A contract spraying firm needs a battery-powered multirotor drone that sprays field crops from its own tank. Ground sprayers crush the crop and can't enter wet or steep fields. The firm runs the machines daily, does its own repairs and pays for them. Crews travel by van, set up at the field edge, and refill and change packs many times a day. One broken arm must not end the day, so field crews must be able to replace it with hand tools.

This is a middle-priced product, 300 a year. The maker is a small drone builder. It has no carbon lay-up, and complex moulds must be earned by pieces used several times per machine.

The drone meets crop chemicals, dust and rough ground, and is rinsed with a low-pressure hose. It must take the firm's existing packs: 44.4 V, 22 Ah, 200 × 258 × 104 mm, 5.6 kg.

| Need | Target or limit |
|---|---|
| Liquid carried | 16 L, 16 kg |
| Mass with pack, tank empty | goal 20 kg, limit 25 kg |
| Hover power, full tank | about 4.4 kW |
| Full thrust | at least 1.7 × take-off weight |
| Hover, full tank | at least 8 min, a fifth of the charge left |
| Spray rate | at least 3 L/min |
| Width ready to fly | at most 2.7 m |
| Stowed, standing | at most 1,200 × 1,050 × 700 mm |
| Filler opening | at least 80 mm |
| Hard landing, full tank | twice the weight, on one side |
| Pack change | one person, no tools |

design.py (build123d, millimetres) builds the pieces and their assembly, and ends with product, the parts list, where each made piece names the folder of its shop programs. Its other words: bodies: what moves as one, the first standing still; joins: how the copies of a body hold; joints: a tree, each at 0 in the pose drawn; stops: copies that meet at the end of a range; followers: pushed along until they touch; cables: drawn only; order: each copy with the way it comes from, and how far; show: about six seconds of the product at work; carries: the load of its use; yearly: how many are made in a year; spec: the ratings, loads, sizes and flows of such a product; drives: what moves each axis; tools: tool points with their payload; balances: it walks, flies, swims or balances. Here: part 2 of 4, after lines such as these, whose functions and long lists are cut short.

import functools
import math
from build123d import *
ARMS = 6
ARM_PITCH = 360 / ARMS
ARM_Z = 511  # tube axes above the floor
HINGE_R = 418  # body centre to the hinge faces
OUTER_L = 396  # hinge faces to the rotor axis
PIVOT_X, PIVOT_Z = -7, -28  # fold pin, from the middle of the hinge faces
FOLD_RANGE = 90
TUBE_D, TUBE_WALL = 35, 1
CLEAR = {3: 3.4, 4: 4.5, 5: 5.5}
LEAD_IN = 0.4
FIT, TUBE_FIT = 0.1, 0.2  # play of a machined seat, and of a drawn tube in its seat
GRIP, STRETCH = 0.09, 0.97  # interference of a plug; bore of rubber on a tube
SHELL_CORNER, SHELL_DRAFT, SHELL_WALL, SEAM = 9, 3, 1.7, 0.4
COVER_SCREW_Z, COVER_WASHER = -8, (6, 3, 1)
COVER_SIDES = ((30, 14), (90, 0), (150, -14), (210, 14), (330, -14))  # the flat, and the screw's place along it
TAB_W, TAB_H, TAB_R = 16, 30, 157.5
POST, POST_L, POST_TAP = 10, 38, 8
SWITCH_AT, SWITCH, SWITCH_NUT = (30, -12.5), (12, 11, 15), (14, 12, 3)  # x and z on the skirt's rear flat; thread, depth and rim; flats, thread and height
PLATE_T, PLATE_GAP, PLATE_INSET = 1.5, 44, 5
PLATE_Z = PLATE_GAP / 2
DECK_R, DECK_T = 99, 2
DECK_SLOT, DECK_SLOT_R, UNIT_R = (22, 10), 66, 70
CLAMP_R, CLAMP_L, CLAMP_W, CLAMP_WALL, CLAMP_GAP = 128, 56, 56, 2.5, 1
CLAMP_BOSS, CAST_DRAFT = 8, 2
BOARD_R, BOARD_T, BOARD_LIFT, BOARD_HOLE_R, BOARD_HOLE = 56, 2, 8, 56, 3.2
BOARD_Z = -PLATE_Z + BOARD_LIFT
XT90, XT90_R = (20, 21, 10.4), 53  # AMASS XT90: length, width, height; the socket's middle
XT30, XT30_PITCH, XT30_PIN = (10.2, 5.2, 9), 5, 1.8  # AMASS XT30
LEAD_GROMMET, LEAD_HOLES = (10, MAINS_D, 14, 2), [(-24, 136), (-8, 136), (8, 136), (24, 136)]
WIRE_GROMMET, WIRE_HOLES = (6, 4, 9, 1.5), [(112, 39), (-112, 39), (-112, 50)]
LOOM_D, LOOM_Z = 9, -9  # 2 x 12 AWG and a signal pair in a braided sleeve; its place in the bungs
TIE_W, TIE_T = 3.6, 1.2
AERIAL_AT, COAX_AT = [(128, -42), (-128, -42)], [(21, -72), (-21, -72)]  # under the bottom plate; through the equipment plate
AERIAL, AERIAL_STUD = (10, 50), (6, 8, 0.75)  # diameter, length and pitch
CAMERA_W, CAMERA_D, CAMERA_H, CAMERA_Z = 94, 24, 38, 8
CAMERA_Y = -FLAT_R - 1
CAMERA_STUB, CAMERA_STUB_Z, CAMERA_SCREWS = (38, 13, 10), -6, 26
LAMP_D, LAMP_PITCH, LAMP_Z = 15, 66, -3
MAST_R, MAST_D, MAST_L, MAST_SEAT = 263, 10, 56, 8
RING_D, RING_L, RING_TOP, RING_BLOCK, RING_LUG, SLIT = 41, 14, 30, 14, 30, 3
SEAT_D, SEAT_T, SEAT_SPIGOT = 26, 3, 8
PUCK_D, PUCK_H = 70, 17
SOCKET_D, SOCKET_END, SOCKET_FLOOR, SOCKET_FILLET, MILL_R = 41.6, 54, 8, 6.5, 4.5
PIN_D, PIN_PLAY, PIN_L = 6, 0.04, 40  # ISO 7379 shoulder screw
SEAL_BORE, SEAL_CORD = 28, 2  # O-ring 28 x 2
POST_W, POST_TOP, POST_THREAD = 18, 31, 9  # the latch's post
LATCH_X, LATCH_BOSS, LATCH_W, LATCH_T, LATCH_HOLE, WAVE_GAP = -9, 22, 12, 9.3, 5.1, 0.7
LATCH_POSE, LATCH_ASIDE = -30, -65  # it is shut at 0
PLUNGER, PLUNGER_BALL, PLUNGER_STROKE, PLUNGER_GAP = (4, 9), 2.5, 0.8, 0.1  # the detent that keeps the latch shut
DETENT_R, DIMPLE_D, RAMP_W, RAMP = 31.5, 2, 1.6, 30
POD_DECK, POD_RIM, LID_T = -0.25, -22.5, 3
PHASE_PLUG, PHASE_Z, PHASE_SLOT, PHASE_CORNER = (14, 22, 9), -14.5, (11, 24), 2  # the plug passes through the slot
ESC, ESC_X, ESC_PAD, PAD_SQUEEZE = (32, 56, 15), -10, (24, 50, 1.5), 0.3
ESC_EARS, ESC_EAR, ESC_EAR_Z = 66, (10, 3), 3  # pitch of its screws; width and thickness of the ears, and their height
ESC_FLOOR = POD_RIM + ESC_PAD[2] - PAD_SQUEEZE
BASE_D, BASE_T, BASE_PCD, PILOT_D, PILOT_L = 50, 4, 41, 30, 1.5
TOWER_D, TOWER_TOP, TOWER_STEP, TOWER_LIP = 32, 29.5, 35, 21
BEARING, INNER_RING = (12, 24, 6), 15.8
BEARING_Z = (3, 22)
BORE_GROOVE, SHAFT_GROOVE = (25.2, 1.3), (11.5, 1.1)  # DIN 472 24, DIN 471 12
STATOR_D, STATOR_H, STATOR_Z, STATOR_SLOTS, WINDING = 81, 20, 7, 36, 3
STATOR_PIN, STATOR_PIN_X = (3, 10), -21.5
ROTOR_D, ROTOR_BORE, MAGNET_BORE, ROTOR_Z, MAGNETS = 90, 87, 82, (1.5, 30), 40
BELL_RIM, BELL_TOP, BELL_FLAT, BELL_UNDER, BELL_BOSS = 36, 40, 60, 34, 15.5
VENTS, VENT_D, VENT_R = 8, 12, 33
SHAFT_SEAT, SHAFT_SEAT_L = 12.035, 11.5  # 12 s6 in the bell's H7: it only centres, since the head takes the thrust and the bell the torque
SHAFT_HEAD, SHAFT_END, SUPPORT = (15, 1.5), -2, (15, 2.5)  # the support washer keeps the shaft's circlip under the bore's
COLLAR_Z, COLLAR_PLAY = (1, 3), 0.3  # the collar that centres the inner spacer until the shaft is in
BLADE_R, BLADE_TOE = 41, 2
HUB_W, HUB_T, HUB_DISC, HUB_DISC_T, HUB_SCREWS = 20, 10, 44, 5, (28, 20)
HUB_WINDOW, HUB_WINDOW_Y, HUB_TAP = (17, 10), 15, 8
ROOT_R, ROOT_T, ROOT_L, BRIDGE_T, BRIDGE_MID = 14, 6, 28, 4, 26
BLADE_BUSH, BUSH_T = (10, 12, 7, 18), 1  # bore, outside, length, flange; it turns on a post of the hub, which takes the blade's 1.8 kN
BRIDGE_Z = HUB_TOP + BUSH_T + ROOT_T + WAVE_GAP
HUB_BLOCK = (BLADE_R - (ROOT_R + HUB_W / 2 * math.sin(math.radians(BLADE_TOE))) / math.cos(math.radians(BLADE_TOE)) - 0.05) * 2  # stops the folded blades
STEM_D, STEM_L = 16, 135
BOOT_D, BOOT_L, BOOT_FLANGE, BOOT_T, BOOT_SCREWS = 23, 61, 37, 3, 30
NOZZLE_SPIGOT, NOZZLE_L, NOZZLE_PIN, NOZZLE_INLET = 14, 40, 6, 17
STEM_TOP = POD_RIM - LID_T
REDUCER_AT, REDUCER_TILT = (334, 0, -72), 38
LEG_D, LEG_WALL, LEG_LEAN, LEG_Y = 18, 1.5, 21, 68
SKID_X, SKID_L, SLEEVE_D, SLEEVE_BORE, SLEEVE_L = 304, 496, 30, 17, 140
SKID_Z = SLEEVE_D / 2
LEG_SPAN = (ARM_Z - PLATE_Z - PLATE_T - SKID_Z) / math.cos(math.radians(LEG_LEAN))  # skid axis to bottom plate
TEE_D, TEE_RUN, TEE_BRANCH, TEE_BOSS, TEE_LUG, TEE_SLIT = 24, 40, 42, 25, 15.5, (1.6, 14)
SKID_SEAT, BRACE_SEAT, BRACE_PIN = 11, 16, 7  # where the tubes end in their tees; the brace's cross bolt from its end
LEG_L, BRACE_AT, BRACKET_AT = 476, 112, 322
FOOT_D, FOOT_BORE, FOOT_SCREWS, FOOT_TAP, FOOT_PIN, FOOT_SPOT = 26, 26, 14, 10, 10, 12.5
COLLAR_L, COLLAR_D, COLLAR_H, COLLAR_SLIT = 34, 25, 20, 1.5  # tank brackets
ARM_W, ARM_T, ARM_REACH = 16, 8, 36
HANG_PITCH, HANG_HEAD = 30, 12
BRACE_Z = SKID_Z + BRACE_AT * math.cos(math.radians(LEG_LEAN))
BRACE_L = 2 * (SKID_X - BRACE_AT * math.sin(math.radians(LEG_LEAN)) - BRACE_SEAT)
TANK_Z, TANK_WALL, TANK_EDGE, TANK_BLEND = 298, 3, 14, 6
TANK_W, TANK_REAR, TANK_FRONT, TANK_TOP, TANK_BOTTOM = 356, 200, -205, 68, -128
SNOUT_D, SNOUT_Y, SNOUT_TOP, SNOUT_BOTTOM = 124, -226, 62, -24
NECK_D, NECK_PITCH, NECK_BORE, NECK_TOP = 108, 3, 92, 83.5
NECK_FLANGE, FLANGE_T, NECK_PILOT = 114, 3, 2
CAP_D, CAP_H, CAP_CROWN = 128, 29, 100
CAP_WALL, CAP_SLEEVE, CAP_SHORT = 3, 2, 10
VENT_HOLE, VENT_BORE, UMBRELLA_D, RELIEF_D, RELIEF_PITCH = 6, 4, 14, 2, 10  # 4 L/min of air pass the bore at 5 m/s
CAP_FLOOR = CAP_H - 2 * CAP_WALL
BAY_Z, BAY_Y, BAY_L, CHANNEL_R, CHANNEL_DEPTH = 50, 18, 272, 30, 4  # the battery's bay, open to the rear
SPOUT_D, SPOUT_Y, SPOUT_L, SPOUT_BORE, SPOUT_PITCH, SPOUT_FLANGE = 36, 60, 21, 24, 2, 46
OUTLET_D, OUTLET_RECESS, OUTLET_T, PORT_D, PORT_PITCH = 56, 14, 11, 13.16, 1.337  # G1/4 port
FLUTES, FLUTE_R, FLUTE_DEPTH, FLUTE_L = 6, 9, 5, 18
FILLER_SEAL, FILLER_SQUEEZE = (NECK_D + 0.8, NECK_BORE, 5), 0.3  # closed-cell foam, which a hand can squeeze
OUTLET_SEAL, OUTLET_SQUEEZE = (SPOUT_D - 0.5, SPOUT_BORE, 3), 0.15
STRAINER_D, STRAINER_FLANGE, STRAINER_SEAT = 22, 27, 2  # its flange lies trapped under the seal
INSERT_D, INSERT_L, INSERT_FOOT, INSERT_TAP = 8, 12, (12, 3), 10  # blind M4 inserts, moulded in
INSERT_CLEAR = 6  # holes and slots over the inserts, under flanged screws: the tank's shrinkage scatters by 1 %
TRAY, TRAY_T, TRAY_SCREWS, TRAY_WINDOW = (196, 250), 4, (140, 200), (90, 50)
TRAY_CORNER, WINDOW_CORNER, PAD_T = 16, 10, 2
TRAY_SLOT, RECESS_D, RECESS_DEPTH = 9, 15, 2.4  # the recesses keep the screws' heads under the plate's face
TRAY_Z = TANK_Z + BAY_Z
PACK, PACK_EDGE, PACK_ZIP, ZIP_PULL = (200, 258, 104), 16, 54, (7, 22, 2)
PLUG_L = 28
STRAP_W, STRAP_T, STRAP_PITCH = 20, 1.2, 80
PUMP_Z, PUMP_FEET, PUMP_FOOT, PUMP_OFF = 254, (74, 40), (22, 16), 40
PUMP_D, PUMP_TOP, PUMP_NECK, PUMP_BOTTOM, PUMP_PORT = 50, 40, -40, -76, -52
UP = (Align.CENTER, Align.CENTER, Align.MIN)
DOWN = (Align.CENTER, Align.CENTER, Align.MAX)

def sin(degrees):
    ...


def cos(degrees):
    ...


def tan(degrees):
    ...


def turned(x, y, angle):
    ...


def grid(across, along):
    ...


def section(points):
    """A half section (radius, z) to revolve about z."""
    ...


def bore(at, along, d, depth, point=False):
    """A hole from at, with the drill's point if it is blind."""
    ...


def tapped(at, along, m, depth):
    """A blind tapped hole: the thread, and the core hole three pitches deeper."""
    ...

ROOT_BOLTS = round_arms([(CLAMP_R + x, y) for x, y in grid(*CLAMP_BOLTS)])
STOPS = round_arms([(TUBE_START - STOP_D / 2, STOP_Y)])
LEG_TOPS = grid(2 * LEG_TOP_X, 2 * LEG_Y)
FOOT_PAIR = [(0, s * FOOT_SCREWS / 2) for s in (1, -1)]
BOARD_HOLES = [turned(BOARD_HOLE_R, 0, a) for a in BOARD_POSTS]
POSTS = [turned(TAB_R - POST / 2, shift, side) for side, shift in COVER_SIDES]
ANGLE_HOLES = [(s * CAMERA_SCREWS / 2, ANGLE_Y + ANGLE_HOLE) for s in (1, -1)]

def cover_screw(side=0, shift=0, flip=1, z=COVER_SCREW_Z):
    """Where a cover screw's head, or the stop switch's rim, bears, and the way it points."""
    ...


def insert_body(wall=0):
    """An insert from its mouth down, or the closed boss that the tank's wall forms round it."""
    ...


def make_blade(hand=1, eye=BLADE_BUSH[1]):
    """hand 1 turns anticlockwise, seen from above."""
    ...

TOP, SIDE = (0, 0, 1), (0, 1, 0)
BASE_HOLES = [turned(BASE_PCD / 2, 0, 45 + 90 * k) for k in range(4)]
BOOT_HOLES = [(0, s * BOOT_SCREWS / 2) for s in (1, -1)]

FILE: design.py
# ---------------------------------------------------------------- motor and hub

def make_motor_base():
    seat, low, groove = BEARING[1] / 2, -PILOT_L, BEARING_Z[0]
    top = BEARING_Z[1] + BEARING[2]
    with BuildPart() as base:
        revolve(section([(seat + LEAD_IN, low), (PILOT_D / 2 - LEAD_IN, low), (PILOT_D / 2, low + LEAD_IN), (PILOT_D / 2, 0), (BASE_D / 2, 0), (BASE_D / 2, BASE_T),
                         (TOWER_STEP / 2, BASE_T), (TOWER_STEP / 2, STATOR_Z), (TOWER_D / 2, STATOR_Z), (TOWER_D / 2, TOWER_TOP - LEAD_IN), (TOWER_D / 2 - LEAD_IN, TOWER_TOP),
                         (TOWER_LIP / 2, TOWER_TOP), (TOWER_LIP / 2, top), (seat, top), (seat, groove), (BORE_GROOVE[0] / 2, groove), (BORE_GROOVE[0] / 2, groove - BORE_GROOVE[1]),
                         (seat, groove - BORE_GROOVE[1]), (seat, low + LEAD_IN)]), Axis.Z)
        with Locations(*BASE_HOLES):
            Hole(3 / 2)  # M3
        with Locations((STATOR_PIN_X, 0)):
            Hole(STATOR_PIN[0] / 2)
    return base.part


SPACER_L = BEARING_Z[1] - BEARING_Z[0] - BEARING[2]


def make_bearing_spacer():
    with BuildPart() as spacer:
        Cylinder(BEARING[1] / 2 - FIT, SPACER_L, align=UP)
        Hole(TOWER_LIP / 2)
    return spacer.part


def make_inner_spacer():
    """Carries the press force from one inner ring to the other, past the balls."""
    with BuildPart() as spacer:
        Cylinder(BELL_BOSS / 2, SPACER_L, align=UP)
        with Locations((0, 0, COLLAR_Z[0])):
            Cylinder(TOWER_LIP / 2 - COLLAR_PLAY, COLLAR_Z[1] - COLLAR_Z[0], align=UP)
        Hole(BEARING[0] / 2 + FIT)
    return spacer.part


BELL_OUTSIDE = [(BELL_FLAT / 2, BELL_TOP), (ROTOR_D / 2 - 3, BELL_TOP - 2), (ROTOR_D / 2, BELL_RIM - 1), (ROTOR_D / 2, ROTOR_Z[1]), (ROTOR_BORE / 2 - 0.02, ROTOR_Z[1]), (ROTOR_BORE / 2 - 0.02, BEARING_Z[1] + BEARING[2])]


def make_bell():
    low = BELL_OUTSIDE[-1][1]
    with BuildPart() as bell:
        revolve(section([(0, BELL_TOP), *BELL_OUTSIDE, (MAGNET_BORE / 2 + 1, low), (MAGNET_BORE / 2 + 1, BELL_UNDER), (BELL_BOSS / 2, BELL_UNDER), (BELL_BOSS / 2, low), (0, low)]), Axis.Z)
        with Locations((0, 0, BELL_TOP)):
            CounterSinkHole(BEARING[0] / 2, BEARING[0] / 2 + LEAD_IN, counter_sink_angle=90)
        with PolarLocations(VENT_R, VENTS):
            Hole(VENT_D / 2)
        with Locations(*grid(*HUB_SCREWS)):
            Hole(3 / 2)  # M3
    return bell.part


def make_shaft():
    r, groove, top = BEARING[0] / 2, BEARING_Z[0] - SUPPORT[1], BELL_TOP + SHAFT_HEAD[1]
    with BuildPart() as shaft:
        revolve(section([(0, SHAFT_END), (r - 0.3, SHAFT_END), (r, SHAFT_END + 0.3), (r, groove - SHAFT_GROOVE[1]), (SHAFT_GROOVE[0] / 2, groove - SHAFT_GROOVE[1]), (SHAFT_GROOVE[0] / 2, groove), (r, groove),
                         (r, BELL_TOP - SHAFT_SEAT_L), (SHAFT_SEAT / 2, BELL_TOP - SHAFT_SEAT_L), (SHAFT_SEAT / 2, BELL_TOP),
                         (SHAFT_HEAD[0] / 2, BELL_TOP), (SHAFT_HEAD[0] / 2, top - 0.3), (SHAFT_HEAD[0] / 2 - 0.3, top), (0, top)]), Axis.Z)
    return shaft.part


def hub_plans():
    """Outlines of the hub's foot, bar and block."""
    with BuildSketch() as bar:
        SlotOverall(2 * BLADE_R + HUB_W, HUB_W, rotation=90)
    with BuildSketch() as foot:
        add(bar.sketch)
        Circle(HUB_DISC / 2)
        fillet(foot.vertices().filter_by(lambda v: 1 < abs(v.Y) < HUB_DISC / 2), 6)
    with BuildSketch() as block:
        Rectangle(HUB_W, HUB_BLOCK)
    return foot.sketch, bar.sketch, block.sketch


def hub_windows():
    with BuildSketch() as windows:
        with GridLocations(0, 2 * HUB_WINDOW_Y, 1, 2):
            SlotOverall(*HUB_WINDOW, rotation=90)
    return windows.sketch


def hub_posts():
    with BuildSketch() as posts:
        with GridLocations(0, 2 * BLADE_R, 1, 2):
            Circle((BLADE_BUSH[0] - PIN_PLAY) / 2)
    return posts.sketch


def make_hub():
    """z from its underside."""
    high = BRIDGE_Z - BELL_TOP
    with BuildPart() as hub:
        for plan, height in zip(hub_plans(), (HUB_DISC_T, HUB_T, high)):
            extrude(plan, amount=height)
        extrude(hub_posts(), amount=high)
        chamfer(hub.edges().group_by(Axis.Z)[-1].filter_by(GeomType.CIRCLE), LEAD_IN)
        extrude(hub_windows(), amount=high, mode=Mode.SUBTRACT)
        with Locations(*grid(*HUB_SCREWS)):
            Hole(CLEAR[3] / 2)
        with GridLocations(0, 2 * BLADE_R, 1, 2):
            Hole(5 / 2)  # M5, blade bolts
        add([bore((0, s * BLADE_R, HUB_T), TOP, CLEAR[5], high) for s in (1, -1)], mode=Mode.SUBTRACT)  # each bolt clamps the bridge on its post
        add(bore((0, 0, 0), TOP, SHAFT_HEAD[0] + FIT, SHAFT_HEAD[1] + 0.5), mode=Mode.SUBTRACT)
        add(tapped((0, 0, high), (0, 0, -1), 4, HUB_TAP), mode=Mode.SUBTRACT)
    return hub.part


def make_bridge():
    with BuildPart() as bridge:
        with BuildSketch() as plan:
            Polygon((BRIDGE_MID / 2, 0), (7, BLADE_R - 6), (-7, BLADE_R - 6), (-BRIDGE_MID / 2, 0), (-7, 6 - BLADE_R), (7, 6 - BLADE_R), align=None)
            with GridLocations(0, 2 * BLADE_R, 1, 2):
                Circle(HUB_W / 2)
            fillet(plan.vertices().filter_by(lambda v: abs(v.Y) < BLADE_R - 6), 5)
            add(hub_windows(), mode=Mode.SUBTRACT)
        extrude(amount=BRIDGE_T)
        with GridLocations(0, 2 * BLADE_R, 1, 2):
            Hole(CLEAR[5] / 2)
        Hole(CLEAR[4] / 2)
    return bridge.part


def make_blade_ccw():
    return make_blade(1)


def make_blade_cw():
    return make_blade(-1)


def make_stem_boot():
    """z from the lid, toward the nozzle."""
    r = STEM_D / 2 + TUBE_FIT
    with BuildPart() as boot:
        revolve(section([(r + BOOT_L * tan(0.5), 0), (BOOT_FLANGE / 2, 0), (BOOT_FLANGE / 2 - 0.2, BOOT_T), (BOOT_D / 2, BOOT_T), (BOOT_D / 2 - 0.8, BOOT_L - 4), (r + 1.5, BOOT_L), (r, BOOT_L)]), Axis.Z)
        with Locations(*BOOT_HOLES):
            Hole(CLEAR[3] / 2)
    return boot.part


# ---------------------------------------------------------------- antenna mounts

def ring_outline():
    with BuildSketch() as across:
        Circle(RING_D / 2)
        with Locations((0, (RING_TOP - RING_LUG) / 2)):
            Rectangle(RING_BLOCK, RING_TOP + RING_LUG)
        fillet(across.vertices().filter_by(lambda v: abs(v.Y) < RING_D / 2 and abs(v.Y) > 1), MILL_R)
    return across.sketch


RING_SCREW = -(RING_D / 2 + RING_LUG) / 2


def make_mast_ring():
    """The tube runs along z, the mast along y."""
    with BuildPart() as ring:
        extrude(ring_outline(), amount=RING_L / 2, both=True)
        Hole((TUBE_D + TUBE_FIT) / 2)
        with Locations((0, -RING_LUG, 0)):
            Box(SLIT, RING_LUG, RING_L, mode=Mode.SUBTRACT)
        add(bore((0, RING_TOP, 0), (0, -1, 0), MAST_D + TUBE_FIT, MAST_SEAT, True), mode=Mode.SUBTRACT)
        add(bore((0, RING_SCREW, 0), (1, 0, 0), CLEAR[3], RING_BLOCK), mode=Mode.SUBTRACT)
        add(bore((0, RING_SCREW, 0), (-1, 0, 0), 3, RING_BLOCK), mode=Mode.SUBTRACT)
    return ring.part


def make_mast_seat():
    r = MAST_D / 2 - TUBE_WALL - TUBE_FIT
    with BuildPart() as seat:
        revolve(section([(0, -SEAT_SPIGOT), (r - LEAD_IN, -SEAT_SPIGOT), (r, LEAD_IN - SEAT_SPIGOT), (r, 0), (MAST_D / 2 + 1, 0), (SEAT_D / 2, SEAT_T - 1.5), (SEAT_D / 2, SEAT_T), (0, SEAT_T)]), Axis.Z)
    return seat.part


# ---------------------------------------------------------------- landing gear

FOOT_SOLID = LEG_SPAN - SKID_SEAT - LEG_L


def make_leg_socket():
    """z along the leg from the middle of the slanted top; x points outward."""
    low, down = -FOOT_SOLID - FOOT_BORE, Vector(-sin(LEG_LEAN), 0, -cos(LEG_LEAN))
    r = (LEG_D + TUBE_FIT) / 2
    with BuildPart() as socket:
        revolve(section([(0, -FOOT_SOLID), (r, -FOOT_SOLID), (r, low + LEAD_IN), (r + LEAD_IN, low), (FOOT_D / 2 - 1, low), (FOOT_D / 2, low + 1), (FOOT_D / 2, FOOT_D / 2), (0, FOOT_D / 2)]), Axis.Z)
        split(bisect_by=Plane((0, 0, 0), z_dir=down), keep=Keep.TOP)
        add([tapped((x, y, 0), down, 4, FOOT_TAP) for x, y in FOOT_PAIR], mode=Mode.SUBTRACT)
        add(cross_bolt_hole(-FOOT_SOLID - FOOT_PIN, FOOT_D), mode=Mode.SUBTRACT)
        add(bore((0, FOOT_SPOT, -FOOT_SOLID - FOOT_PIN), SIDE, 6, 2), mode=Mode.SUBTRACT)
    return socket.part


def cross_bolt_hole(z, across):
    """M3 along y: clearance on the near side, the thread on the far side."""
    return bore((0, 0, z), SIDE, CLEAR[3], across) + bore((0, 0, z), (0, -1, 0), 3, across)


def bracket_plans():
    """Outlines of the bracket's arm and collar."""
    with BuildSketch() as collar:
        SlotOverall(COLLAR_L, COLLAR_D)
    with BuildSketch() as arm:
        add(collar.sketch)
        Rectangle(ARM_REACH, ARM_W, align=(Align.MAX, Align.CENTER))
        with Locations((-ARM_REACH, 0)):
            SlotOverall(HANG_PITCH + HANG_HEAD, HANG_HEAD, rotation=90)
        fillet(arm.vertices().filter_by(lambda v: abs(abs(v.Y) - ARM_W / 2) < 0.01), MILL_R)
    return arm.sketch, collar.sketch


BRACKET_HOLES = [(-ARM_REACH, s * HANG_PITCH / 2) for s in (1, -1)]


def make_tank_bracket():
    """Lies level, x outward; the leg leans through the middle of its collar, which the cross bolt draws shut."""
    leg = Vector(-sin(LEG_LEAN), 0, cos(LEG_LEAN))
    with BuildPart() as bracket:
        for plan, height in zip(bracket_plans(), (ARM_T, COLLAR_H)):
            extrude(Pos(0, 0, -COLLAR_H / 2) * plan, amount=height, dir=TOP)
        add(bore(-leg * COLLAR_H, leg, LEG_D + TUBE_FIT, 2 * COLLAR_H), mode=Mode.SUBTRACT)
        add(cross_bolt_hole(0, COLLAR_D), mode=Mode.SUBTRACT)
        Box(COLLAR_L, COLLAR_SLIT, COLLAR_H, align=(Align.MIN, Align.CENTER, Align.CENTER), mode=Mode.SUBTRACT)
        with Locations(*BRACKET_HOLES):
            Hole(INSERT_CLEAR / 2)
    return bracket.part


TEE_LUG_Y, TEE_LUG_H = TEE_BRANCH - 5, 12


def tee_run(lean):
    return Vector(cos(lean), sin(lean), 0)


def tee_body(lean, bolts=((0, 0),)):
    """The branch runs along y; the run crosses it, lean off square."""
    run = tee_run(lean)
    with BuildPart() as tee:
        add(bore(-run * TEE_RUN / 2, run, TEE_D, TEE_RUN))
        add(bore((0, 0, 0), SIDE, TEE_D - 0.4, TEE_BRANCH))
        with BuildSketch():
            with Locations(*bolts):
                Circle(4.5)
        extrude(amount=TEE_BOSS / 2, both=True, taper=CAST_DRAFT)
        with BuildSketch():
            with Locations((-TEE_LUG + 2, TEE_LUG_Y)):
                SlotOverall(14, 9.6)
        extrude(amount=TEE_LUG_H / 2, both=True, taper=CAST_DRAFT)
    return tee.part


def tee_slit():
    with BuildPart() as slit:
        with Locations((-TEE_LUG, TEE_BRANCH, 0)):
            Box(TEE_LUG, 2 * TEE_SLIT[1], TEE_SLIT[0])
    return slit.part


def tee(lean, seat, bolts=((0, 0),)):
    run = tee_run(lean)
    with BuildPart() as piece:
        add(tee_body(lean, bolts))
        add(bore(-run * TEE_RUN / 2, run, LEG_D + TUBE_FIT, TEE_RUN), mode=Mode.SUBTRACT)
        add(bore((0, TEE_BRANCH, 0), (0, -1, 0), LEG_D + TUBE_FIT, TEE_BRANCH - seat, True), mode=Mode.SUBTRACT)
        add(bore((0, 0, 0), SIDE, LEG_D - 2 * LEG_WALL, seat), mode=Mode.SUBTRACT)
        add(tee_slit(), mode=Mode.SUBTRACT)
        with Locations(*bolts, (-TEE_LUG, TEE_LUG_Y)):
            Hole(CLEAR[3] / 2)
    return piece.part


def make_skid_tee():
    return tee(0, SKID_SEAT)


def make_brace_tee():
    return tee(-LEG_LEAN, BRACE_SEAT, ((0, 0), (0, BRACE_SEAT + BRACE_PIN)))


# ---------------------------------------------------------------- tank fittings

# thread, pitch, bore, flange, height
NECKS = {"filler": (NECK_D, NECK_PITCH, NECK_BORE, NECK_FLANGE, NECK_TOP - SNOUT_TOP), "outlet": (SPOUT_D, SPOUT_PITCH, SPOUT_BORE, SPOUT_FLANGE, SPOUT_L)}


def neck(d, pitch, inside, flange, high):
    """z from the tank, to which it is spin-welded."""
    r, root, relief, pilot = d / 2, d / 2 - 0.65 * pitch, FLANGE_T + 1.5 * pitch, inside / 2 + NECK_PILOT - FIT
    with BuildPart() as piece:
        revolve(section([(inside / 2, -TANK_WALL), (pilot, -TANK_WALL), (pilot, 0), (flange / 2, 0), (flange / 2, FLANGE_T), (root, FLANGE_T), (root, relief), (r, relief),
                         (r, high - pitch / 2), (root, high), (inside / 2, high)]), Axis.Z)
    return piece.part


def make_filler_neck():
    return neck(*NECKS["filler"])


def make_outlet_neck():
    return neck(*NECKS["outlet"])


def filler_cap_room(d, draft=0):
    return section([(0, -1), (d / 2 + draft, -1), (d / 2, CAP_FLOOR), (CAP_CROWN / 2 - 4, CAP_FLOOR), (CAP_CROWN / 2 - 6, CAP_H - CAP_WALL - 1), (0, CAP_H - CAP_WALL + 1)])


def filler_cap_moulding(room):
    """z from its rim. The threaded sleeve stands inside a skirt."""
    r, deck = CAP_D / 2, CAP_H - CAP_WALL
    with BuildPart() as cap:
        revolve(section([(0, CAP_H + 1), (CAP_CROWN / 2 - 4, CAP_H - 1), (CAP_CROWN / 2 - 2, deck), (r - 1, deck), (r, 0), (0, 0)]), Axis.Z)
        fillet(cap.edges().filter_by(GeomType.CIRCLE).filter_by(lambda e: abs(e.radius - r + 1) < 0.01), CAP_WALL)
        revolve(room, Axis.Z, mode=Mode.SUBTRACT)
        revolve(filler_cap_groove(), Axis.Z, mode=Mode.SUBTRACT)
    return cap.part


def make_filler_cap():
    with BuildPart() as cap:
        add(filler_cap_moulding(filler_cap_room(NECK_D)))
        Hole(VENT_HOLE / 2)
        with GridLocations(RELIEF_PITCH, 0, 2, 1):
            Hole(RELIEF_D / 2)
    return cap.part


def filler_cap_groove():
    inner, outer = NECK_D / 2 + CAP_SLEEVE, CAP_D / 2 - 2.2
    return section([(0, -1), (outer, -1), (outer - 1, CAP_FLOOR), (inner + 0.3, CAP_FLOOR), (inner, CAP_SHORT), (0, CAP_SHORT)])


def flat_seal(outer, inner, thick):
    with BuildPart() as seal:
        Cylinder(outer / 2, thick, align=UP)
        Hole(inner / 2)
    return seal.part


def make_filler_seal():
    return flat_seal(*FILLER_SEAL)


def make_outlet_seal():
    return flat_seal(*OUTLET_SEAL)


def outlet_flutes():
    """A grip for wet fingers."""
    with BuildSketch(Plane.XY.offset(-OUTLET_T)) as flutes:
        with PolarLocations(OUTLET_D / 2 + FLUTE_R - FLUTE_DEPTH, FLUTES):
            Circle(FLUTE_R)
    return flutes.sketch


def make_outlet_cap():
    """z from the floor of its threaded recess."""
    r = OUTLET_D / 2
    with BuildPart() as cap:
        revolve(section([(PORT_D / 2, -OUTLET_T), (r - 1, -OUTLET_T), (r, 1 - OUTLET_T), (r, OUTLET_RECESS), (SPOUT_D / 2, OUTLET_RECESS), (SPOUT_D / 2, 0),
                         (STRAINER_FLANGE / 2, 0), (STRAINER_FLANGE / 2, -STRAINER_SEAT), (PORT_D / 2, -STRAINER_SEAT)]), Axis.Z)
        extrude(outlet_flutes(), amount=FLUTE_L, mode=Mode.SUBTRACT)
    return cap.part


def tray_outline():
    with BuildSketch() as plan:
        RectangleRounded(*TRAY, TRAY_CORNER)
        with GridLocations(0, STRAP_PITCH, 1, 3):
            RectangleRounded(*TRAY_WINDOW, WINDOW_CORNER, mode=Mode.SUBTRACT)
    return plan.sketch


# Each slot points at the middle of the plate, the way the tank shrinks and swells
TRAY_SLOTS = [Location((x, y), math.degrees(math.atan2(y, x))) for x, y in grid(*TRAY_SCREWS)]


def make_battery_pad():
    with BuildPart() as pad:
        extrude(tray_outline(), amount=PAD_T)
        with Locations(*grid(*TRAY_SCREWS)):
            Hole(RECESS_D / 2)  # the driver reaches the plate's screws
    return pad.part


def make_battery_plate():
    with BuildPart() as plate:
        extrude(tray_outline(), amount=TRAY_T)
        with BuildSketch():
            with Locations(*TRAY_SLOTS):
                SlotOverall(TRAY_SLOT, INSERT_CLEAR)
        extrude(amount=TRAY_T, mode=Mode.SUBTRACT)
        with Locations(*[(x, y, TRAY_T) for x, y in grid(*TRAY_SCREWS)]):
            Hole(RECESS_D / 2, RECESS_DEPTH)
    return plate.part


# ---------------------------------------------------------------- bought parts

@functools.cache
def screw(kind, m, length):
    """ISO 4762 cap, ISO 7380 button or ISO 7380-2 flanged button screw."""
    head, high, key = {("ISO4762", 3): (5.5, 3, 2.5), ("ISO4762", 4): (7, 4, 3), ("ISO4762", 5): (8.5, 5, 4), ("ISO7380", 3): (5.7, 1.65, 2), ("ISO7380", 4): (7.6, 2.2, 2.5),
                       ("ISO7380-2", 4): (9.4, 2.2, 2.5)}[kind, m]
    r, tip = head / 2, 0.12 * m
    crest = {"ISO4762": [(m / 2, 0), (r, 0), (r, 0.9 * high), (0.9 * r, high)], "ISO7380": [(m / 2, 0), (r, 0), (r, 0.15 * high), (0.8 * r, 0.65 * high), (0.48 * r, high)],
             "ISO7380-2": [(m / 2, 0), (r, 0), (r, 0.35 * high), (0.76 * r, 0.35 * high), (0.6 * r, 0.75 * high), (0.4 * r, high)]}[kind]
    with BuildPart() as piece:
        revolve(section([(0, -length), (m / 2 - tip, -length), (m / 2, tip - length), *crest, (0, high)]), Axis.Z)
        with BuildSketch(Plane.XY.offset(high)):
            RegularPolygon(key / 2, 6, major_radius=False)
        extrude(amount=-0.35 * m, mode=Mode.SUBTRACT)
    return piece.part


def shoulder_screw(d, length, m, thread, head, high):
    with BuildPart() as piece:
        revolve(section([(0, -thread), (m / 2 - 0.4, -thread), (m / 2, 0.4 - thread), (m / 2, 0), (d / 2, 0), (d / 2, length), (head / 2, length), (head / 2, length + high - 0.4),
                         (head / 2 - 0.4, length + high), (0, length + high)]), Axis.Z)
        with BuildSketch(Plane.XY.offset(length + high)):
            RegularPolygon(d / 4, 6, major_radius=False)
        extrude(amount=-2, mode=Mode.SUBTRACT)
    return piece.part


def ring(outer, inner, high):
    with BuildPart() as piece:
        Cylinder(outer / 2, high, align=UP)
        Hole(inner / 2)
    return piece.part


def dowel(d, length):
    with BuildPart() as pin:
        Cylinder(d / 2, length, align=UP)
        chamfer(pin.edges().filter_by(GeomType.CIRCLE), d / 10)
    return pin.part


def flanged_bush(inside, outside, length, flange):
    """Steel lined with bronze and PTFE; z from the face that its flange lies on."""
    low = BUSH_T - length
    return revolved([(inside / 2, low), (outside / 2 - 0.2, low), (outside / 2, low + 0.6), (outside / 2, 0), (flange / 2, 0), (flange / 2, BUSH_T), (inside / 2 + LEAD_IN, BUSH_T),
                     (inside / 2, BUSH_T - LEAD_IN)])


def make_plunger_body():
    """z from its nose, the way the ball stands out."""
    d, length = PLUNGER
    with BuildPart() as body:
        Cylinder(d / 2, length, align=DOWN)
        chamfer(body.edges().filter_by(GeomType.CIRCLE), 0.08 * d)
        Cylinder(PLUNGER_BALL / 2 + 0.05, 0.6 * length, align=DOWN, mode=Mode.SUBTRACT)  # room for the ball and its spring
        with Locations((0, 0, -length)):
            Box(d, 0.6, 0.7, align=UP, mode=Mode.SUBTRACT)
    return body.part


def make_plunger_ball():
    with BuildPart() as ball:
        with Locations((0, 0, PLUNGER_STROKE - PLUNGER_BALL / 2)):
            Sphere(PLUNGER_BALL / 2)
    return ball.part


def hexagon(flats, m, high):
    with BuildPart() as piece:
        with BuildSketch():
            RegularPolygon(flats / 2, 6, major_radius=False)
            Circle(m / 2, mode=Mode.SUBTRACT)
        extrude(amount=high)
    return piece.part


def lock_nut(m, flats, high):
    with BuildPart() as nut:
        add(hexagon(flats, m, 0.65 * high))
        Cylinder(0.47 * flats, high, align=UP)
        Hole(m / 2)
    return nut.part


EXTERNAL_CIRCLIP_T = 1  # ring thickness
EXTERNAL_CIRCLIP_LUG = 3.3  # height of the lugs, across the ring
EXTERNAL_CIRCLIP_B = 1.8  # ring's width opposite the gap
EXTERNAL_CIRCLIP_HOLE = 1.7  # plier holes
EXTERNAL_CIRCLIP_WIDE = 3.4  # width of a lug, along the ring
EXTERNAL_CIRCLIP_GROOVE = 11.5  # groove diameter
EXTERNAL_CIRCLIP_GAP = 3.3  # gap between the lugs, fitted


def make_shaft_circlip():
    inner = EXTERNAL_CIRCLIP_GROOVE / 2  # it sits on the groove's floor
    across = EXTERNAL_CIRCLIP_GAP / 2 + EXTERNAL_CIRCLIP_WIDE / 2  # from the middle to a plier hole
    with BuildPart() as ring:
        with BuildSketch() as flat:
            with Locations((0, 0.2 * EXTERNAL_CIRCLIP_B)):
                Circle(inner + 0.8 * EXTERNAL_CIRCLIP_B)  # off centre: the ring thins towards its lugs
            with Locations((-across, -0.6 * inner), (across, -0.6 * inner)):
                Rectangle(EXTERNAL_CIRCLIP_WIDE, inner + EXTERNAL_CIRCLIP_LUG, align=(Align.CENTER, Align.MAX))
            Circle(inner + EXTERNAL_CIRCLIP_LUG, mode=Mode.INTERSECT)
            Circle(inner, mode=Mode.SUBTRACT)
            Rectangle(EXTERNAL_CIRCLIP_GAP, inner + 2 * EXTERNAL_CIRCLIP_LUG, align=(Align.CENTER, Align.MAX), mode=Mode.SUBTRACT)
            fillet(flat.vertices(), 0.15 * EXTERNAL_CIRCLIP_B)
            down = math.sqrt((inner + EXTERNAL_CIRCLIP_LUG - EXTERNAL_CIRCLIP_HOLE) ** 2 - across**2)
            with Locations((-across, -down), (across, -down)):
                Circle(EXTERNAL_CIRCLIP_HOLE / 2, mode=Mode.SUBTRACT)  # for the pliers
        extrude(amount=EXTERNAL_CIRCLIP_T)
    return ring.part


INTERNAL_CIRCLIP_T = 1.2  # ring thickness
INTERNAL_CIRCLIP_LUG = 4.4  # height of the lugs, across the ring
INTERNAL_CIRCLIP_B = 2.6  # ring's width opposite the gap
INTERNAL_CIRCLIP_HOLE = 2  # plier holes
INTERNAL_CIRCLIP_GROOVE = 25.2  # groove diameter
INTERNAL_CIRCLIP_GAP = 5.2  # gap between the lugs, fitted


def make_bore_circlip():
    outer = INTERNAL_CIRCLIP_GROOVE / 2  # it presses on the groove's floor
    reach, across = outer - INTERNAL_CIRCLIP_LUG + INTERNAL_CIRCLIP_HOLE, INTERNAL_CIRCLIP_GAP / 2 + INTERNAL_CIRCLIP_HOLE  # a plier hole from the middle of the ring, and of the gap
    turn = math.asin(across / reach)
    with BuildPart() as ring:
        with BuildSketch() as flat:
            Circle(outer + INTERNAL_CIRCLIP_B)
            with Locations((0, -0.2 * INTERNAL_CIRCLIP_B)):
                Circle(outer - 0.8 * INTERNAL_CIRCLIP_B, mode=Mode.SUBTRACT)  # off centre: the ring thins towards its lugs
            with Locations(Location((0, 0, 0), (0, 0, math.degrees(turn)))):
                with Locations((-INTERNAL_CIRCLIP_GAP / 4, -outer)):
                    Rectangle(2 * INTERNAL_CIRCLIP_HOLE + INTERNAL_CIRCLIP_GAP / 2, 2 * INTERNAL_CIRCLIP_LUG)
            mirror(about=Plane.YZ)
            Circle(outer, mode=Mode.INTERSECT)
            Rectangle(INTERNAL_CIRCLIP_GAP, 2 * outer, align=(Align.CENTER, Align.MAX), mode=Mode.SUBTRACT)
            fillet(flat.vertices(), 0.2 * INTERNAL_CIRCLIP_B)
            with Locations(*[(side * across, -reach * math.cos(turn)) for side in (-1, 1)]):
                Circle(INTERNAL_CIRCLIP_HOLE / 2, mode=Mode.SUBTRACT)  # for the pliers
        extrude(amount=INTERNAL_CIRCLIP_T)
    return ring.part


def grommet(hole, inside, flange, thick):
    """z from the plate's upper face."""
    with BuildPart() as piece:
        with Locations((0, 0, thick / 2), (0, 0, -PLATE_T - thick / 2)):
            Cylinder(flange / 2, thick)
        fillet(piece.edges(), 0.4 * thick)
        Cylinder(hole / 2, PLATE_T, align=DOWN)
        Hole(inside / 2)
        fillet(piece.edges().filter_by(GeomType.CIRCLE).filter_by(lambda e: abs(e.radius - inside / 2) < 0.01), 0.2 * thick)
    return piece.part


def make_aerial():
    """z from the plate's underside; its stud stands up through the plate."""
    (d, length), (stud, high, pitch) = AERIAL, AERIAL_STUD
    return revolved([(0, -length), (d / 4, -length), (d / 2 - 1.5, 1.5 - length), (d / 2 - 1, -12), (d / 2, -11), (d / 2, 0), (stud / 2, 0), (stud / 2, high), (0, high)])


def make_stop_switch():
    """z outward from the skirt; the button lies below its rim."""
    d, length, rim = SWITCH
    return revolved([(0, -length), (d / 2, -length), (d / 2, 0), (rim / 2, 0), (rim / 2, 1.5), (rim / 2 - 0.5, 2), (d / 2 - 1.5, 2), (d / 2 - 1.5, 1), (0, 1)])


def make_standoff():
    flats = 5.5
    with BuildPart() as standoff:
        Cylinder(0.59 * flats, BOARD_LIFT, align=UP)
        chamfer(standoff.edges().filter_by(GeomType.CIRCLE), 0.08 * flats)
        with BuildSketch():
            RegularPolygon(flats / 2, 6, major_radius=False, rotation=30)
        extrude(amount=BOARD_LIFT, mode=Mode.INTERSECT)
        Hole(3 / 2)  # M3
    return standoff.part


def wave_washer(outer, inner, thick):
    """Three waves, at the working height."""
    wave = (WAVE_GAP - thick) / 2
    rims = [Edge.make_spline([(*turned(d / 2, 0, a), wave + wave * cos(3 * a)) for a in range(0, 360, 10)], periodic=True) for d in (inner, outer)]
    with BuildPart() as washer:
        extrude(Face.make_surface_from_curves(*rims), amount=thick, dir=TOP)
    return washer.part


def make_breather():
    """z from the crown of the cap. Air enters by the duckbill, drawn open, and leaves under the umbrella"""
    r, inside, under = VENT_HOLE / 2, VENT_BORE / 2, -CAP_WALL - FIT
    return revolved([(inside, 1.2), (r + 1, 1.2), (UMBRELLA_D / 2, 0.2), (UMBRELLA_D / 2, -0.3), (UMBRELLA_D / 2 - 1, 0.1), (r, 0.1), (r, under), (r + 0.5, under), (r - 0.3, under - 1.5),
                     (inside + 0.4, under - 6), (inside, under - 6)])


def make_skid_plug():
    """Three thin ribs fold back in the tube."""
    bore_r = LEG_D / 2 - LEG_WALL
    ribs = [corner for z in (-10, -7, -4) for corner in ((bore_r - 1.5, z), (bore_r + 0.25, z + 0.4), (bore_r + 0.25, z + 0.7), (bore_r - 1.5, z + 0.8))]
    return revolved([(bore_r - 1.5, -11), *ribs, (bore_r - 1.5, 0), (LEG_D / 2, 0), (LEG_D / 2 - 1, 2), (0, 2), (0, 0.5), (bore_r - 2.7, 0.5), (bore_r - 2.7, -11)])


def cable_tie(d):
    with BuildPart() as tie:
        with BuildSketch():
            Circle(d / 2 + TIE_T)
            with Locations((0, d / 2 + 3)):
                Rectangle(6, 4.5)
            Circle(d / 2, mode=Mode.SUBTRACT)
        extrude(amount=TIE_W)
    return tie.part


def make_hinge_seal():
    with BuildPart() as seal:
        Torus((SEAL_BORE + SEAL_CORD) / 2, SEAL_CORD / 2)
    return seal.part


def revolved(points):
    with BuildPart() as piece:
        revolve(section(points), Axis.Z)
    return piece.part


def case(length, width, height, corner=3):
    with BuildPart() as piece:
        with BuildSketch():
            RectangleRounded(length, width, corner)
        extrude(amount=height)
        chamfer(piece.edges().group_by(Axis.Z)[-1], corner / 3)
    return piece.part


def make_thermal_pad():
    with BuildPart() as pad:
        Box(*ESC_PAD, align=UP)
    return pad.part


def make_speed_controller():
    """With two ears, the loom's socket toward -x and the motor's toward +x."""
    housing = Pos((XT90[0] - ESC[0]) / 2, 0, LOOM_Z - XT90[2] / 2 - ESC_FLOOR)
    with BuildPart() as controller:
        add(case(*ESC))
        with BuildSketch(Plane.XY.offset(ESC_EAR_Z)):
            SlotOverall(ESC_EARS + ESC_EAR[0], ESC_EAR[0], rotation=90)
            with GridLocations(0, ESC_EARS, 1, 2):
                Circle(CLEAR[3] / 2, mode=Mode.SUBTRACT)
        extrude(amount=ESC_EAR[1])
        with Locations(housing):
            Box(*XT90, align=UP)
        with Locations(housing * Pos(-XT90[0], 0, 0) * Rot(0, 0, 180)):
            add(connector(XT90, (1, 0, 0), True, 0), mode=Mode.SUBTRACT)
        with Locations(((ESC[0] + PHASE_PLUG[0]) / 2, 0, PHASE_Z - PHASE_PLUG[2] / 2 - ESC_FLOOR)):
            add(connector(PHASE_PLUG, (1, 0, 0), True, 0), mode=Mode.SUBTRACT)
    return controller.part


def make_stator():
    with BuildPart() as stator:
        with Locations((0, 0, STATOR_Z)):
            Cylinder(STATOR_D / 2, STATOR_H, align=UP)
            with PolarLocations(STATOR_D / 2, STATOR_SLOTS):
                Box(4, 2, STATOR_H, align=UP, mode=Mode.SUBTRACT)
        with Locations((0, 0, STATOR_Z - WINDING)):
            add(ring(STATOR_D - 5, BASE_D + 3, STATOR_H + 2 * WINDING))  # end windings
        Hole(TOWER_D / 2 + 0.02)
        with Locations((STATOR_PIN_X, 0)):
            Hole(STATOR_PIN[0] / 2 + FIT)
    return stator.part


def make_magnet_ring():
    with BuildPart() as rotor:
        with Locations((0, 0, ROTOR_Z[0])):
            add(ring(ROTOR_D, ROTOR_BORE, ROTOR_Z[1] - ROTOR_Z[0]))
        with Locations((0, 0, STATOR_Z)):
            with PolarLocations(MAGNET_BORE / 2, MAGNETS):
                Box(3, 5, STATOR_H, align=(Align.MIN, Align.CENTER, Align.MIN))
    return rotor.part

def make_nozzle_body():
    """z from the stem's end, toward the crop; the anti-drip valve stands out along x."""
    middle = NOZZLE_L / 2 - 2
    with BuildPart() as body:
        revolve(section([(0, -15), (NOZZLE_SPIGOT / 2 - TUBE_FIT, -15), (NOZZLE_SPIGOT / 2 - TUBE_FIT, 0), (9, 0), (9, 6), (10.5, 8), (10.5, 28), (8, 30), (8, NOZZLE_L + 8), (0, NOZZLE_L + 8)]), Axis.Z)
        add(bore((0, 0, middle), (1, 0, 0), 18, 20))
        with Locations(Location((16, 0, middle), (0, 90, 0))):
            add(revolved([(0, 0), (13, 0), (13, 9), (9, 11), (8, 18), (0, 18)]))
        add(bore((0, 0, middle), (-1, 0, 0), 8, NOZZLE_INLET))
        add(bore((-NOZZLE_INLET, 0, middle + 5), (0, 0, -1), 11, 22))
        add([bore((-NOZZLE_INLET, 0, middle + 1.5), (0, 0, -1), 3, 30), bore((-NOZZLE_INLET, 0, 10), (0, 0, -1), 6.2, 30), bore((0, 0, middle), (-1, 0, 0), 2.8, NOZZLE_INLET),
             bore((0, 0, middle - 2), TOP, 4, NOZZLE_L), bore((0, -2, -NOZZLE_PIN), SIDE, 3, 10)], mode=Mode.SUBTRACT)
    return body.part


def make_nozzle_cap():
    with BuildPart() as cap:
        revolve(section([(8, NOZZLE_L - 4), (12, NOZZLE_L - 4), (12, NOZZLE_L + 12), (9, NOZZLE_L + 17), (5, NOZZLE_L + 17), (5, NOZZLE_L + 8), (8, NOZZLE_L + 8)]), Axis.Z)
        with Locations((0, 0, NOZZLE_L - 3)):
            with PolarLocations(13, 2, 90):
                Box(5, 4, 15, align=UP)
    return cap.part


def make_nozzle_tip():
    with BuildPart() as tip:
        revolve(section([(1.5, NOZZLE_L + 8), (5, NOZZLE_L + 8), (5, NOZZLE_L + 20), (3.5, NOZZLE_L + 23), (0.6, NOZZLE_L + 23)]), Axis.Z)
        with Locations((0, 0, NOZZLE_L + 23)):
            Box(12, 1, 3, mode=Mode.SUBTRACT)
    return tip.part


def push_in(ports):
    """A push-in fitting with its release collars. ports: the way, tube and length of each."""
    with BuildPart() as body:
        for way, d, length in ports:
            r = d / 2
            with Locations(Plane((0, 0, 0), z_dir=way)):
                add(revolved([(0, 0), (r + 3, 0), (r + 3, length), (r + 1.2, length), (r + 1.2, length + 2), (r + 3.3, length + 2), (r + 3.3, length + 4), (0, length + 4)]))
        add([bore((0, 0, 0), way, 4, length) + bore(Vector(way) * 6, way, d + 0.2, length) for way, d, length in ports], mode=Mode.SUBTRACT)
    return body.part


REDUCER = [((0, 0, -1), 8, 17), (TOP, 6, 15)]
HOSE_TEE = [((-1, 0, 0), 8, 19), ((1, 0, 0), 8, 19), (SIDE, 8, 19)]
FEED_TEE = HOSE_TEE[:2] + [(SIDE, 12, 25)]
ELBOW_DROP, ELBOW_REACH = 17.5, 27


def make_outlet_elbow():
    """G1/4 thread up, the hose along y."""
    with BuildPart() as elbow:
        add(ring(PORT_D, 8, 7))
        with Locations((0, 0, -5.5)):
            add(hexagon(16, 8, 5.5))
        add(bore((0, 0, -5.5), (0, 0, -1), 19, ELBOW_DROP + 4))
        add(bore((0, 0, -ELBOW_DROP), SIDE, 18, ELBOW_REACH + 4))
        add([bore((0, 0, 0), (0, 0, -1), 8, ELBOW_DROP + 4), bore((0, 0, -ELBOW_DROP), SIDE, 7.6, 10), bore((0, 8, -ELBOW_DROP), SIDE, 12.2, ELBOW_REACH)], mode=Mode.SUBTRACT)
    return elbow.part


def make_strainer():
    with BuildPart() as strainer:
        revolve(section([(8, 0), (STRAINER_FLANGE / 2 - FIT, 0), (STRAINER_FLANGE / 2 - FIT, STRAINER_SEAT), (STRAINER_D / 2, STRAINER_SEAT), (STRAINER_D / 2, 36),
                         (0, 36), (0, 35), (10, 35), (10, 1.5), (8, 1.5)]), Axis.Z)
        with Locations((0, 0, 19)):
            with PolarLocations(10, 8):
                Box(5, 2, 26, mode=Mode.SUBTRACT)
    return strainer.part


def make_tank_insert():
    """Its knurl is left out"""
    with BuildPart() as insert:
        add(insert_body())
        Cylinder(4 / 2, INSERT_TAP, align=DOWN, mode=Mode.SUBTRACT)  # M4
    return insert.part


def make_pump():
    """Its axis is z; the feet stand toward -y."""
    back = -PUMP_OFF
    with BuildPart() as pump:
        revolve(section([(0, PUMP_NECK), (PUMP_D / 2, PUMP_NECK), (PUMP_D / 2, PUMP_TOP - 2), (PUMP_D / 2 - 2, PUMP_TOP), (6, PUMP_TOP), (6, PUMP_TOP + 3), (0, PUMP_TOP + 3)]), Axis.Z)
        with BuildSketch(Plane.XZ.offset(-20)) as head:
            Polygon((-24, PUMP_NECK), (-19, PUMP_BOTTOM), (19, PUMP_BOTTOM), (24, PUMP_NECK), align=None)
            fillet(head.vertices().group_by(Axis.Y)[0], 12)
        extrude(amount=42, dir=(0, -1, 0))
        with Locations(*[Location((x, 20, PUMP_NECK + z), (-90, 0, 0)) for x, z in ((-19, -5), (19, -5), (-16, -21), (16, -21), (0, -32))]):
            Cylinder(2.6, 2, align=UP)  # cover screws
        with Locations(Location((0, 20, PUMP_NECK - 13), (-90, 0, 0))):
            add(case(24, 13, 4, 6))
        with Locations((0, -24, 0)):
            Box(PUMP_D, 10, PUMP_FEET[1] + 20)
        with BuildSketch(Plane.XZ.offset(-back)):
            with Locations(*grid(*PUMP_FEET)):
                Circle(PUMP_FOOT[0] / 2)
        extrude(amount=PUMP_FOOT[1], dir=SIDE)
        with Locations(*[(0, back + 9, s * PUMP_FEET[1] / 2) for s in (1, -1)]):
            Box(PUMP_FEET[0], 6, 16)
        add(bore((-36, 0, PUMP_PORT), (1, 0, 0), 15, 72))
        add([bore((x, back, z), SIDE, INSERT_CLEAR, PUMP_FOOT[1]) for x, z in grid(*PUMP_FEET)], mode=Mode.SUBTRACT)
        add(bore((-36, 0, PUMP_PORT), (1, 0, 0), 8, 72), mode=Mode.SUBTRACT)
        add([bore((0, 0, PUMP_NECK + 4), TOP, 30.2, PUMP_TOP - PUMP_NECK - 10)], mode=Mode.SUBTRACT)
        with Locations((0, 0, PUMP_TOP)):
            with PolarLocations(15, 4, 45):
                Box(6, 8, 14, mode=Mode.SUBTRACT)  # vents
    return pump.part


def make_camera():
    """Its back lies on y = 0, and it looks along -y."""
    w, d = CAMERA_W / 2, CAMERA_D
    with BuildPart() as camera:
        with BuildSketch(Plane.XZ):
            RectangleRounded(CAMERA_W, CAMERA_H, 11)
        extrude(amount=d)
        chamfer(camera.edges().group_by(Axis.Y)[-1], 7)
        fillet(camera.edges().group_by(Axis.Y)[0], 3)
        with Locations(Location((0, -d, CAMERA_H / 2 - 2), (-45, 0, 0))):
            Box(w + 6, 8, 20, mode=Mode.SUBTRACT)  # brow
        with Locations((0, 0, CAMERA_STUB_Z - CAMERA_Z)):
            Box(*CAMERA_STUB, align=(Align.CENTER, Align.MIN, Align.CENTER))
        add([bore((x, -d, LAMP_Z), SIDE, LAMP_D, 2) for x in (-LAMP_PITCH / 2, 0, LAMP_PITCH / 2)], mode=Mode.SUBTRACT)
        add([bore((s * CAMERA_SCREWS / 2, CAMERA_STUB[1], CAMERA_STUB_Z - CAMERA_Z), (0, -1, 0), 3, 8) for s in (1, -1)], mode=Mode.SUBTRACT)
    return camera.part


def make_puck():
    r = PUCK_D / 2
    with BuildPart() as puck:
        with BuildSketch(Plane.XZ):
            with BuildLine():
                Polyline((r - 14, 0), (0, 0), (0, PUCK_H))
                Spline((0, PUCK_H), (r - 13, PUCK_H - 1.5), (r - 3, PUCK_H - 6), (r, PUCK_H - 11), (r - 5, 1.5), (r - 14, 0), tangents=((1, 0), (-1, 0)))
            make_face()
            with Locations((r - 13, PUCK_H - 1.5)):
                Circle(0.7, mode=Mode.SUBTRACT)  # seam of the lid
        revolve(axis=Axis.Z)
    return puck.part


def make_battery():
    with BuildPart() as pack:
        with BuildSketch():
            RectangleRounded(PACK[0], PACK[1], PACK_EDGE + 8)
        extrude(amount=PACK[2])
        fillet(pack.edges().group_by(Axis.Z)[-1], PACK_EDGE)
        fillet(pack.edges().group_by(Axis.Z)[0], PACK_EDGE / 4)
        with BuildSketch(Plane.XY.offset(PACK_ZIP)):
            RectangleRounded(PACK[0] + 2, PACK[1] + 2, PACK_EDGE + 9)
            RectangleRounded(PACK[0] - 4, PACK[1] - 4, PACK_EDGE + 6, mode=Mode.SUBTRACT)
        extrude(amount=7, both=True, mode=Mode.SUBTRACT)
        with BuildSketch(Plane.XY.offset(PACK_ZIP)):
            RectangleRounded(PACK[0] - 0.4, PACK[1] - 0.4, PACK_EDGE + 8)
        extrude(amount=2.5, both=True)  # zip
        with BuildSketch(Plane.YZ.offset(-PACK[0] / 2 + 1)):
            with Locations((PACK[1] / 2 - 2 * PACK_EDGE, PACK_ZIP + 2 - ZIP_PULL[1] / 2)):
                SlotOverall(ZIP_PULL[1], ZIP_PULL[0], rotation=90)
        extrude(amount=-1 - ZIP_PULL[2])
    return pack.part


def make_strap():
    """Round the battery and its plate; z from the plate's underside."""
    with BuildPart() as strap:
        for grow, mode in ((STRAP_T, Mode.ADD), (0, Mode.SUBTRACT)):
            with BuildSketch(Plane.XZ) as loop:
                with Locations((0, (PACK[2] + PAD_T + TRAY_T) / 2)):
                    Rectangle(PACK[0] + 2 * grow, PACK[2] + PAD_T + TRAY_T + 2 * grow)
                fillet(loop.vertices().group_by(Axis.Y)[-1], PACK_EDGE + grow)
                fillet(loop.vertices().group_by(Axis.Y)[0], 1.5 + grow)
            extrude(amount=STRAP_W / 2, both=True, mode=mode)
    return strap.part


HOSE_D, HINGE_LOOP = 8, 34
HOSE_Z = -(TUBE_D + HOSE_D) / 2 - 0.5
TIES = (318, 90, 235)  # on the inner tube from the body's centre; on the outer tube from the hinge


def make_hose_tie():
    """Drawn round a tube along z and the hose under it."""
    with BuildPart() as tie:
        for grow, mode in ((TIE_T, Mode.ADD), (0, Mode.SUBTRACT)):
            big, small = TUBE_D / 2 + grow, HOSE_D / 2 + 0.4 + grow
            lean = math.degrees(math.asin((big - small) / -HOSE_Z))
            with BuildSketch():
                Circle(big)
                with Locations((0, HOSE_Z)):
                    Circle(small)
                Polygon(*[(s * r * cos(lean), y - r * sin(lean)) for s, r, y in ((1, big, 0), (-1, big, 0), (-1, small, HOSE_Z), (1, small, HOSE_Z))], align=None)
                if grow:
                    with Locations((big + 1, 0)):
                        Rectangle(4, 6)
            extrude(amount=TIE_W / 2, both=True, mode=mode)
    return tie.part


def make_battery_plug():
    """Plug and socket, mated."""
    half = [(6.5, 0), (7, 0.5), (7, 17), (6.2, 18), (6.6, 20), (5.8, 21), (6.2, 23), (4.2, PLUG_L), (0, PLUG_L)]
    return revolved([(r, -z) for r, z in half[:0:-1]] + half)


def make_pump_plug():
    """Plug and socket, mated."""
    with BuildPart() as plug:
        with BuildSketch():
            RectangleRounded(*XT30[:2], 1.5)
        extrude(amount=XT30[2], both=True)
    return plug.part


def connector(size, way, nose, grip=GRIP):
    """Half of a keyed power connector that mates along way: the socket has a mouth, and the plug a nose."""
    along_z = way == TOP
    across = (size[0] - 2, size[1] - 2) if along_z else (size[1] - 2, size[2] - 2)
    middle = Vector(0, 0, size[2] / 2)
    face = Plane(middle + Vector(way) * (-1 if nose else 1) * size[2 if along_z else 0] / 2, x_dir=(1, 0, 0) if along_z else SIDE, z_dir=way)
    with BuildPart() as half:
        Box(*size, align=UP)
        with BuildSketch(face) as mouth:
            Rectangle(*[side + nose * grip / 2 for side in across])
            chamfer(mouth.vertices().group_by(Axis.X)[0], across[1] / 4)
        extrude(amount=-6, mode=Mode.ADD if nose else Mode.SUBTRACT)
    return half.part


# ---------------------------------------------------------------- where everything lies

def facing(at, way):
    return Plane(at, z_dir=way).location


def each(frames, *places):
    return [frame * place for frame in frames for place in places]


def level(points, z, turn=Rot(0, 0, 0)):
    return [Pos(x, y, z) * turn for x, y in points]


def point(frame, x=0, y=0, z=0):
    return [round(v, 3) for v in (frame * Pos(x, y, z)).position]


def toward(frame, x=0, y=0, z=1):
    return [round(v, 5) for v in ((frame * Pos(x, y, z)).position - frame.position).normalized()]


HERE, OVER, OUTWARD, ACROSS = Location(), Rot(180, 0, 0), Rot(0, 90, 0), Rot(-90, 0, 0)
BODY = Pos(0, 0, ARM_Z)
ARM = [BODY * Rot(0, 0, k * ARM_PITCH) for k in range(ARMS)]
FIXED = each(ARM, Pos(HINGE_R, 0, 0))
PIVOT = Pos(PIVOT_X, 0, PIVOT_Z)
OUTER = each(FIXED, PIVOT * Rot(0, FOLD_RANGE, 0) * PIVOT.inverse())
LATCH = each(FIXED, Pos(LATCH_X, 0, POST_TOP + WAVE_GAP) * Rot(0, 0, LATCH_POSE))
DETENT = each(LATCH, Pos(DETENT_R, 0, PLUNGER_GAP - WAVE_GAP) * OVER)
POD = each(OUTER, Pos(OUTER_L, 0, 0))
MOTORS = each(POD, Pos(0, 0, POD_DECK))
ALONG_TUBE = Plane.YZ.location
BOLTS = [Pos(0, side * BLADE_R, 0) * Rot(0, 0, 180 + side * BLADE_TOE) for side in (1, -1)]
NOZZLE = each(POD, Pos(0, 0, STEM_TOP - STEM_L) * OVER)
REDUCERS = each(OUTER, Pos(*REDUCER_AT) * Rot(0, 90 + REDUCER_TILT, 0))
MAST = each(ARM[::3], Pos(MAST_R, 0, 0))
MAST_TOP = RING_TOP - MAST_SEAT + MAST_L
COVER_SEATS = [BODY * facing(at, -Vector(way)) for at, way in (cover_screw(*side) for side in COVER_SIDES)]
SWITCH_SEAT = [BODY * facing(at, -Vector(way)) for at, way in [cover_screw(90, -SWITCH_AT[0], 1, SWITCH_AT[1])]]
CAMERA = BODY * Pos(0, CAMERA_Y, CAMERA_Z)
DECK_Z = PLATE_Z + PLATE_T + DECK_T
DECK = BODY * Pos(0, 0, DECK_Z)
BOARD = BODY * Pos(0, 0, BOARD_Z + BOARD_T)
SIDES = [Rot(0, 0, 0), Rot(0, 0, 180)]
SKID = each(SIDES, Pos(SKID_X, 0, SKID_Z) * Rot(0, -LEG_LEAN, 0))
FRONT_LEG = [Pos(0, -LEG_Y, 0) * frame for frame in SKID]
REAR_LEG = [Pos(0, LEG_Y, 0) * frame for frame in SKID]
LEG = FRONT_LEG + REAR_LEG
ALONG_SKID = Plane((0, 0, 0), x_dir=SIDE, z_dir=(1, 0, 0)).location
SKID_TEE = each(LEG, ALONG_SKID)
BRACE_TEE = [Pos(0, -LEG_Y, 0) * side * Plane((BRACE_L / 2 + BRACE_SEAT, 0, BRACE_Z), x_dir=(0, 0, -1), z_dir=SIDE).location for side in SIDES]
BRACE_BOLT = each(BRACE_TEE, Pos(0, BRACE_SEAT + BRACE_PIN, 0))
SKID_END = each(SKID, *[facing((0, s * SKID_L / 2, 0), (0, s, 0)) for s in (1, -1)])
TANK = Pos(0, 0, TANK_Z)
FILLER = TANK * Pos(0, SNOUT_Y, NECK_TOP + FILLER_SEAL[2] * (1 - FILLER_SQUEEZE))
OUTLET = TANK * Pos(0, SPOUT_Y, TANK_BOTTOM - SPOUT_L - OUTLET_SEAL[2] * (1 - OUTLET_SQUEEZE))
ELBOW = OUTLET * Pos(0, 0, -OUTLET_T) * Rot(0, 0, -90)
TRAY_AT = Pos(0, BAY_Y, TRAY_Z)
PUMP = Pos(0, TANK_REAR + PUMP_OFF, PUMP_Z)
PUMP_PLUG = Pos(-150, 167, 258)
PLUG = [Pos(x, TANK_REAR + 24, 408) for x, y in LEAD_HOLES]
MAIN_TEE = Pos(0, -165, 152)
LOW_TEES = [Plane((s * 196, -104, 236), x_dir=TOP, z_dir=(1, 0, 0)).location for s in (1, -1)]
HIGH_TEES = [Plane((s * 184, -12, 392), x_dir=TOP, z_dir=(-1, 0, 0)).location for s in (1, -1)]
AVIONICS = {"Flight controller": (Rot(0, 0, 90), (72, 48, 16)), "Power module": (Rot(0, 0, 330) * Pos(UNIT_R, 0, 0), (38, 28, 13)),
            "Receiver": (Rot(0, 0, 270) * Pos(UNIT_R, 0, 0), (38, 28, 12)), "Pump regulator": (Rot(0, 0, 210) * Pos(UNIT_R, 0, 0), (47, 34, 24))}

PLACES = {
    "Canopy": [BODY],
    "Skirt": [BODY * Rot(0, 180, 0)],
    "Cover tab": [BODY * Rot(0, 0, side) * Pos(TAB_R, shift, 0) * OUTWARD for side, shift in COVER_SIDES],
    "Cover post": [BODY * Rot(0, 0, side) * Pos(TAB_R - POST / 2, shift, PLATE_Z) for side, shift in COVER_SIDES],
    "Leg post": each([BODY], *level(LEG_TOPS, PLATE_Z)),
    "Post screw": each([BODY], *level(POSTS + LEG_TOPS, PLATE_Z + PLATE_T)),
    "Cover screw": each(COVER_SEATS, Pos(0, 0, COVER_WASHER[2])),
    "Cover washer": COVER_SEATS,
    "Stop switch": SWITCH_SEAT,
    "Switch nut": each(SWITCH_SEAT, Pos(0, 0, -SHELL_WALL * cos(SHELL_DRAFT)) * OVER),
    "Top plate": [BODY * Pos(0, 0, PLATE_Z)],
    "Bottom plate": [BODY * Pos(0, 0, -PLATE_Z - PLATE_T)],
    "Root clamp": each(ARM, Pos(CLAMP_R, 0, 0) * OVER, Pos(CLAMP_R, 0, 0)),
    "Root bolt": each([BODY], *level(ROOT_BOLTS, PLATE_Z + PLATE_T)),
    "Root nut": each([BODY], *level(ROOT_BOLTS, -PLATE_Z - PLATE_T, OVER)),
    "Root retaining screw": each(ARM, Pos(CLAMP_R, 0, PLATE_Z + PLATE_T)),
    "Depth stop": each([BODY], *level(STOPS, -PLATE_Z)),
    "Stop screw": each([BODY], *level(STOPS, -PLATE_Z - PLATE_T, OVER)),
    "Equipment plate": [BODY * Pos(0, 0, PLATE_Z + PLATE_T)],
    "Equipment screw": each([BODY], *level(STOPS, DECK_Z)),
    "Lead grommet": each([BODY], *level(LEAD_HOLES, -PLATE_Z)),
    "Lead tie": each([BODY], *level(LEAD_HOLES, LEAD_GROMMET[3] - PLATE_Z)),  # takes a pull on the battery leads
    "Wire grommet": each([BODY], *level(WIRE_HOLES, -PLATE_Z)),
    "Aerial": each([BODY], *level(AERIAL_AT, -PLATE_Z - PLATE_T)),
    "Aerial nut": each([BODY], *level(AERIAL_AT, -PLATE_Z)),
    "Board standoff": each([BODY], *level(BOARD_HOLES, -PLATE_Z)),
    "Standoff screw": each([BODY], *level(BOARD_HOLES + ANGLE_HOLES, -PLATE_Z - PLATE_T, OVER)),
    "Power board": [BODY * Pos(0, 0, BOARD_Z)],
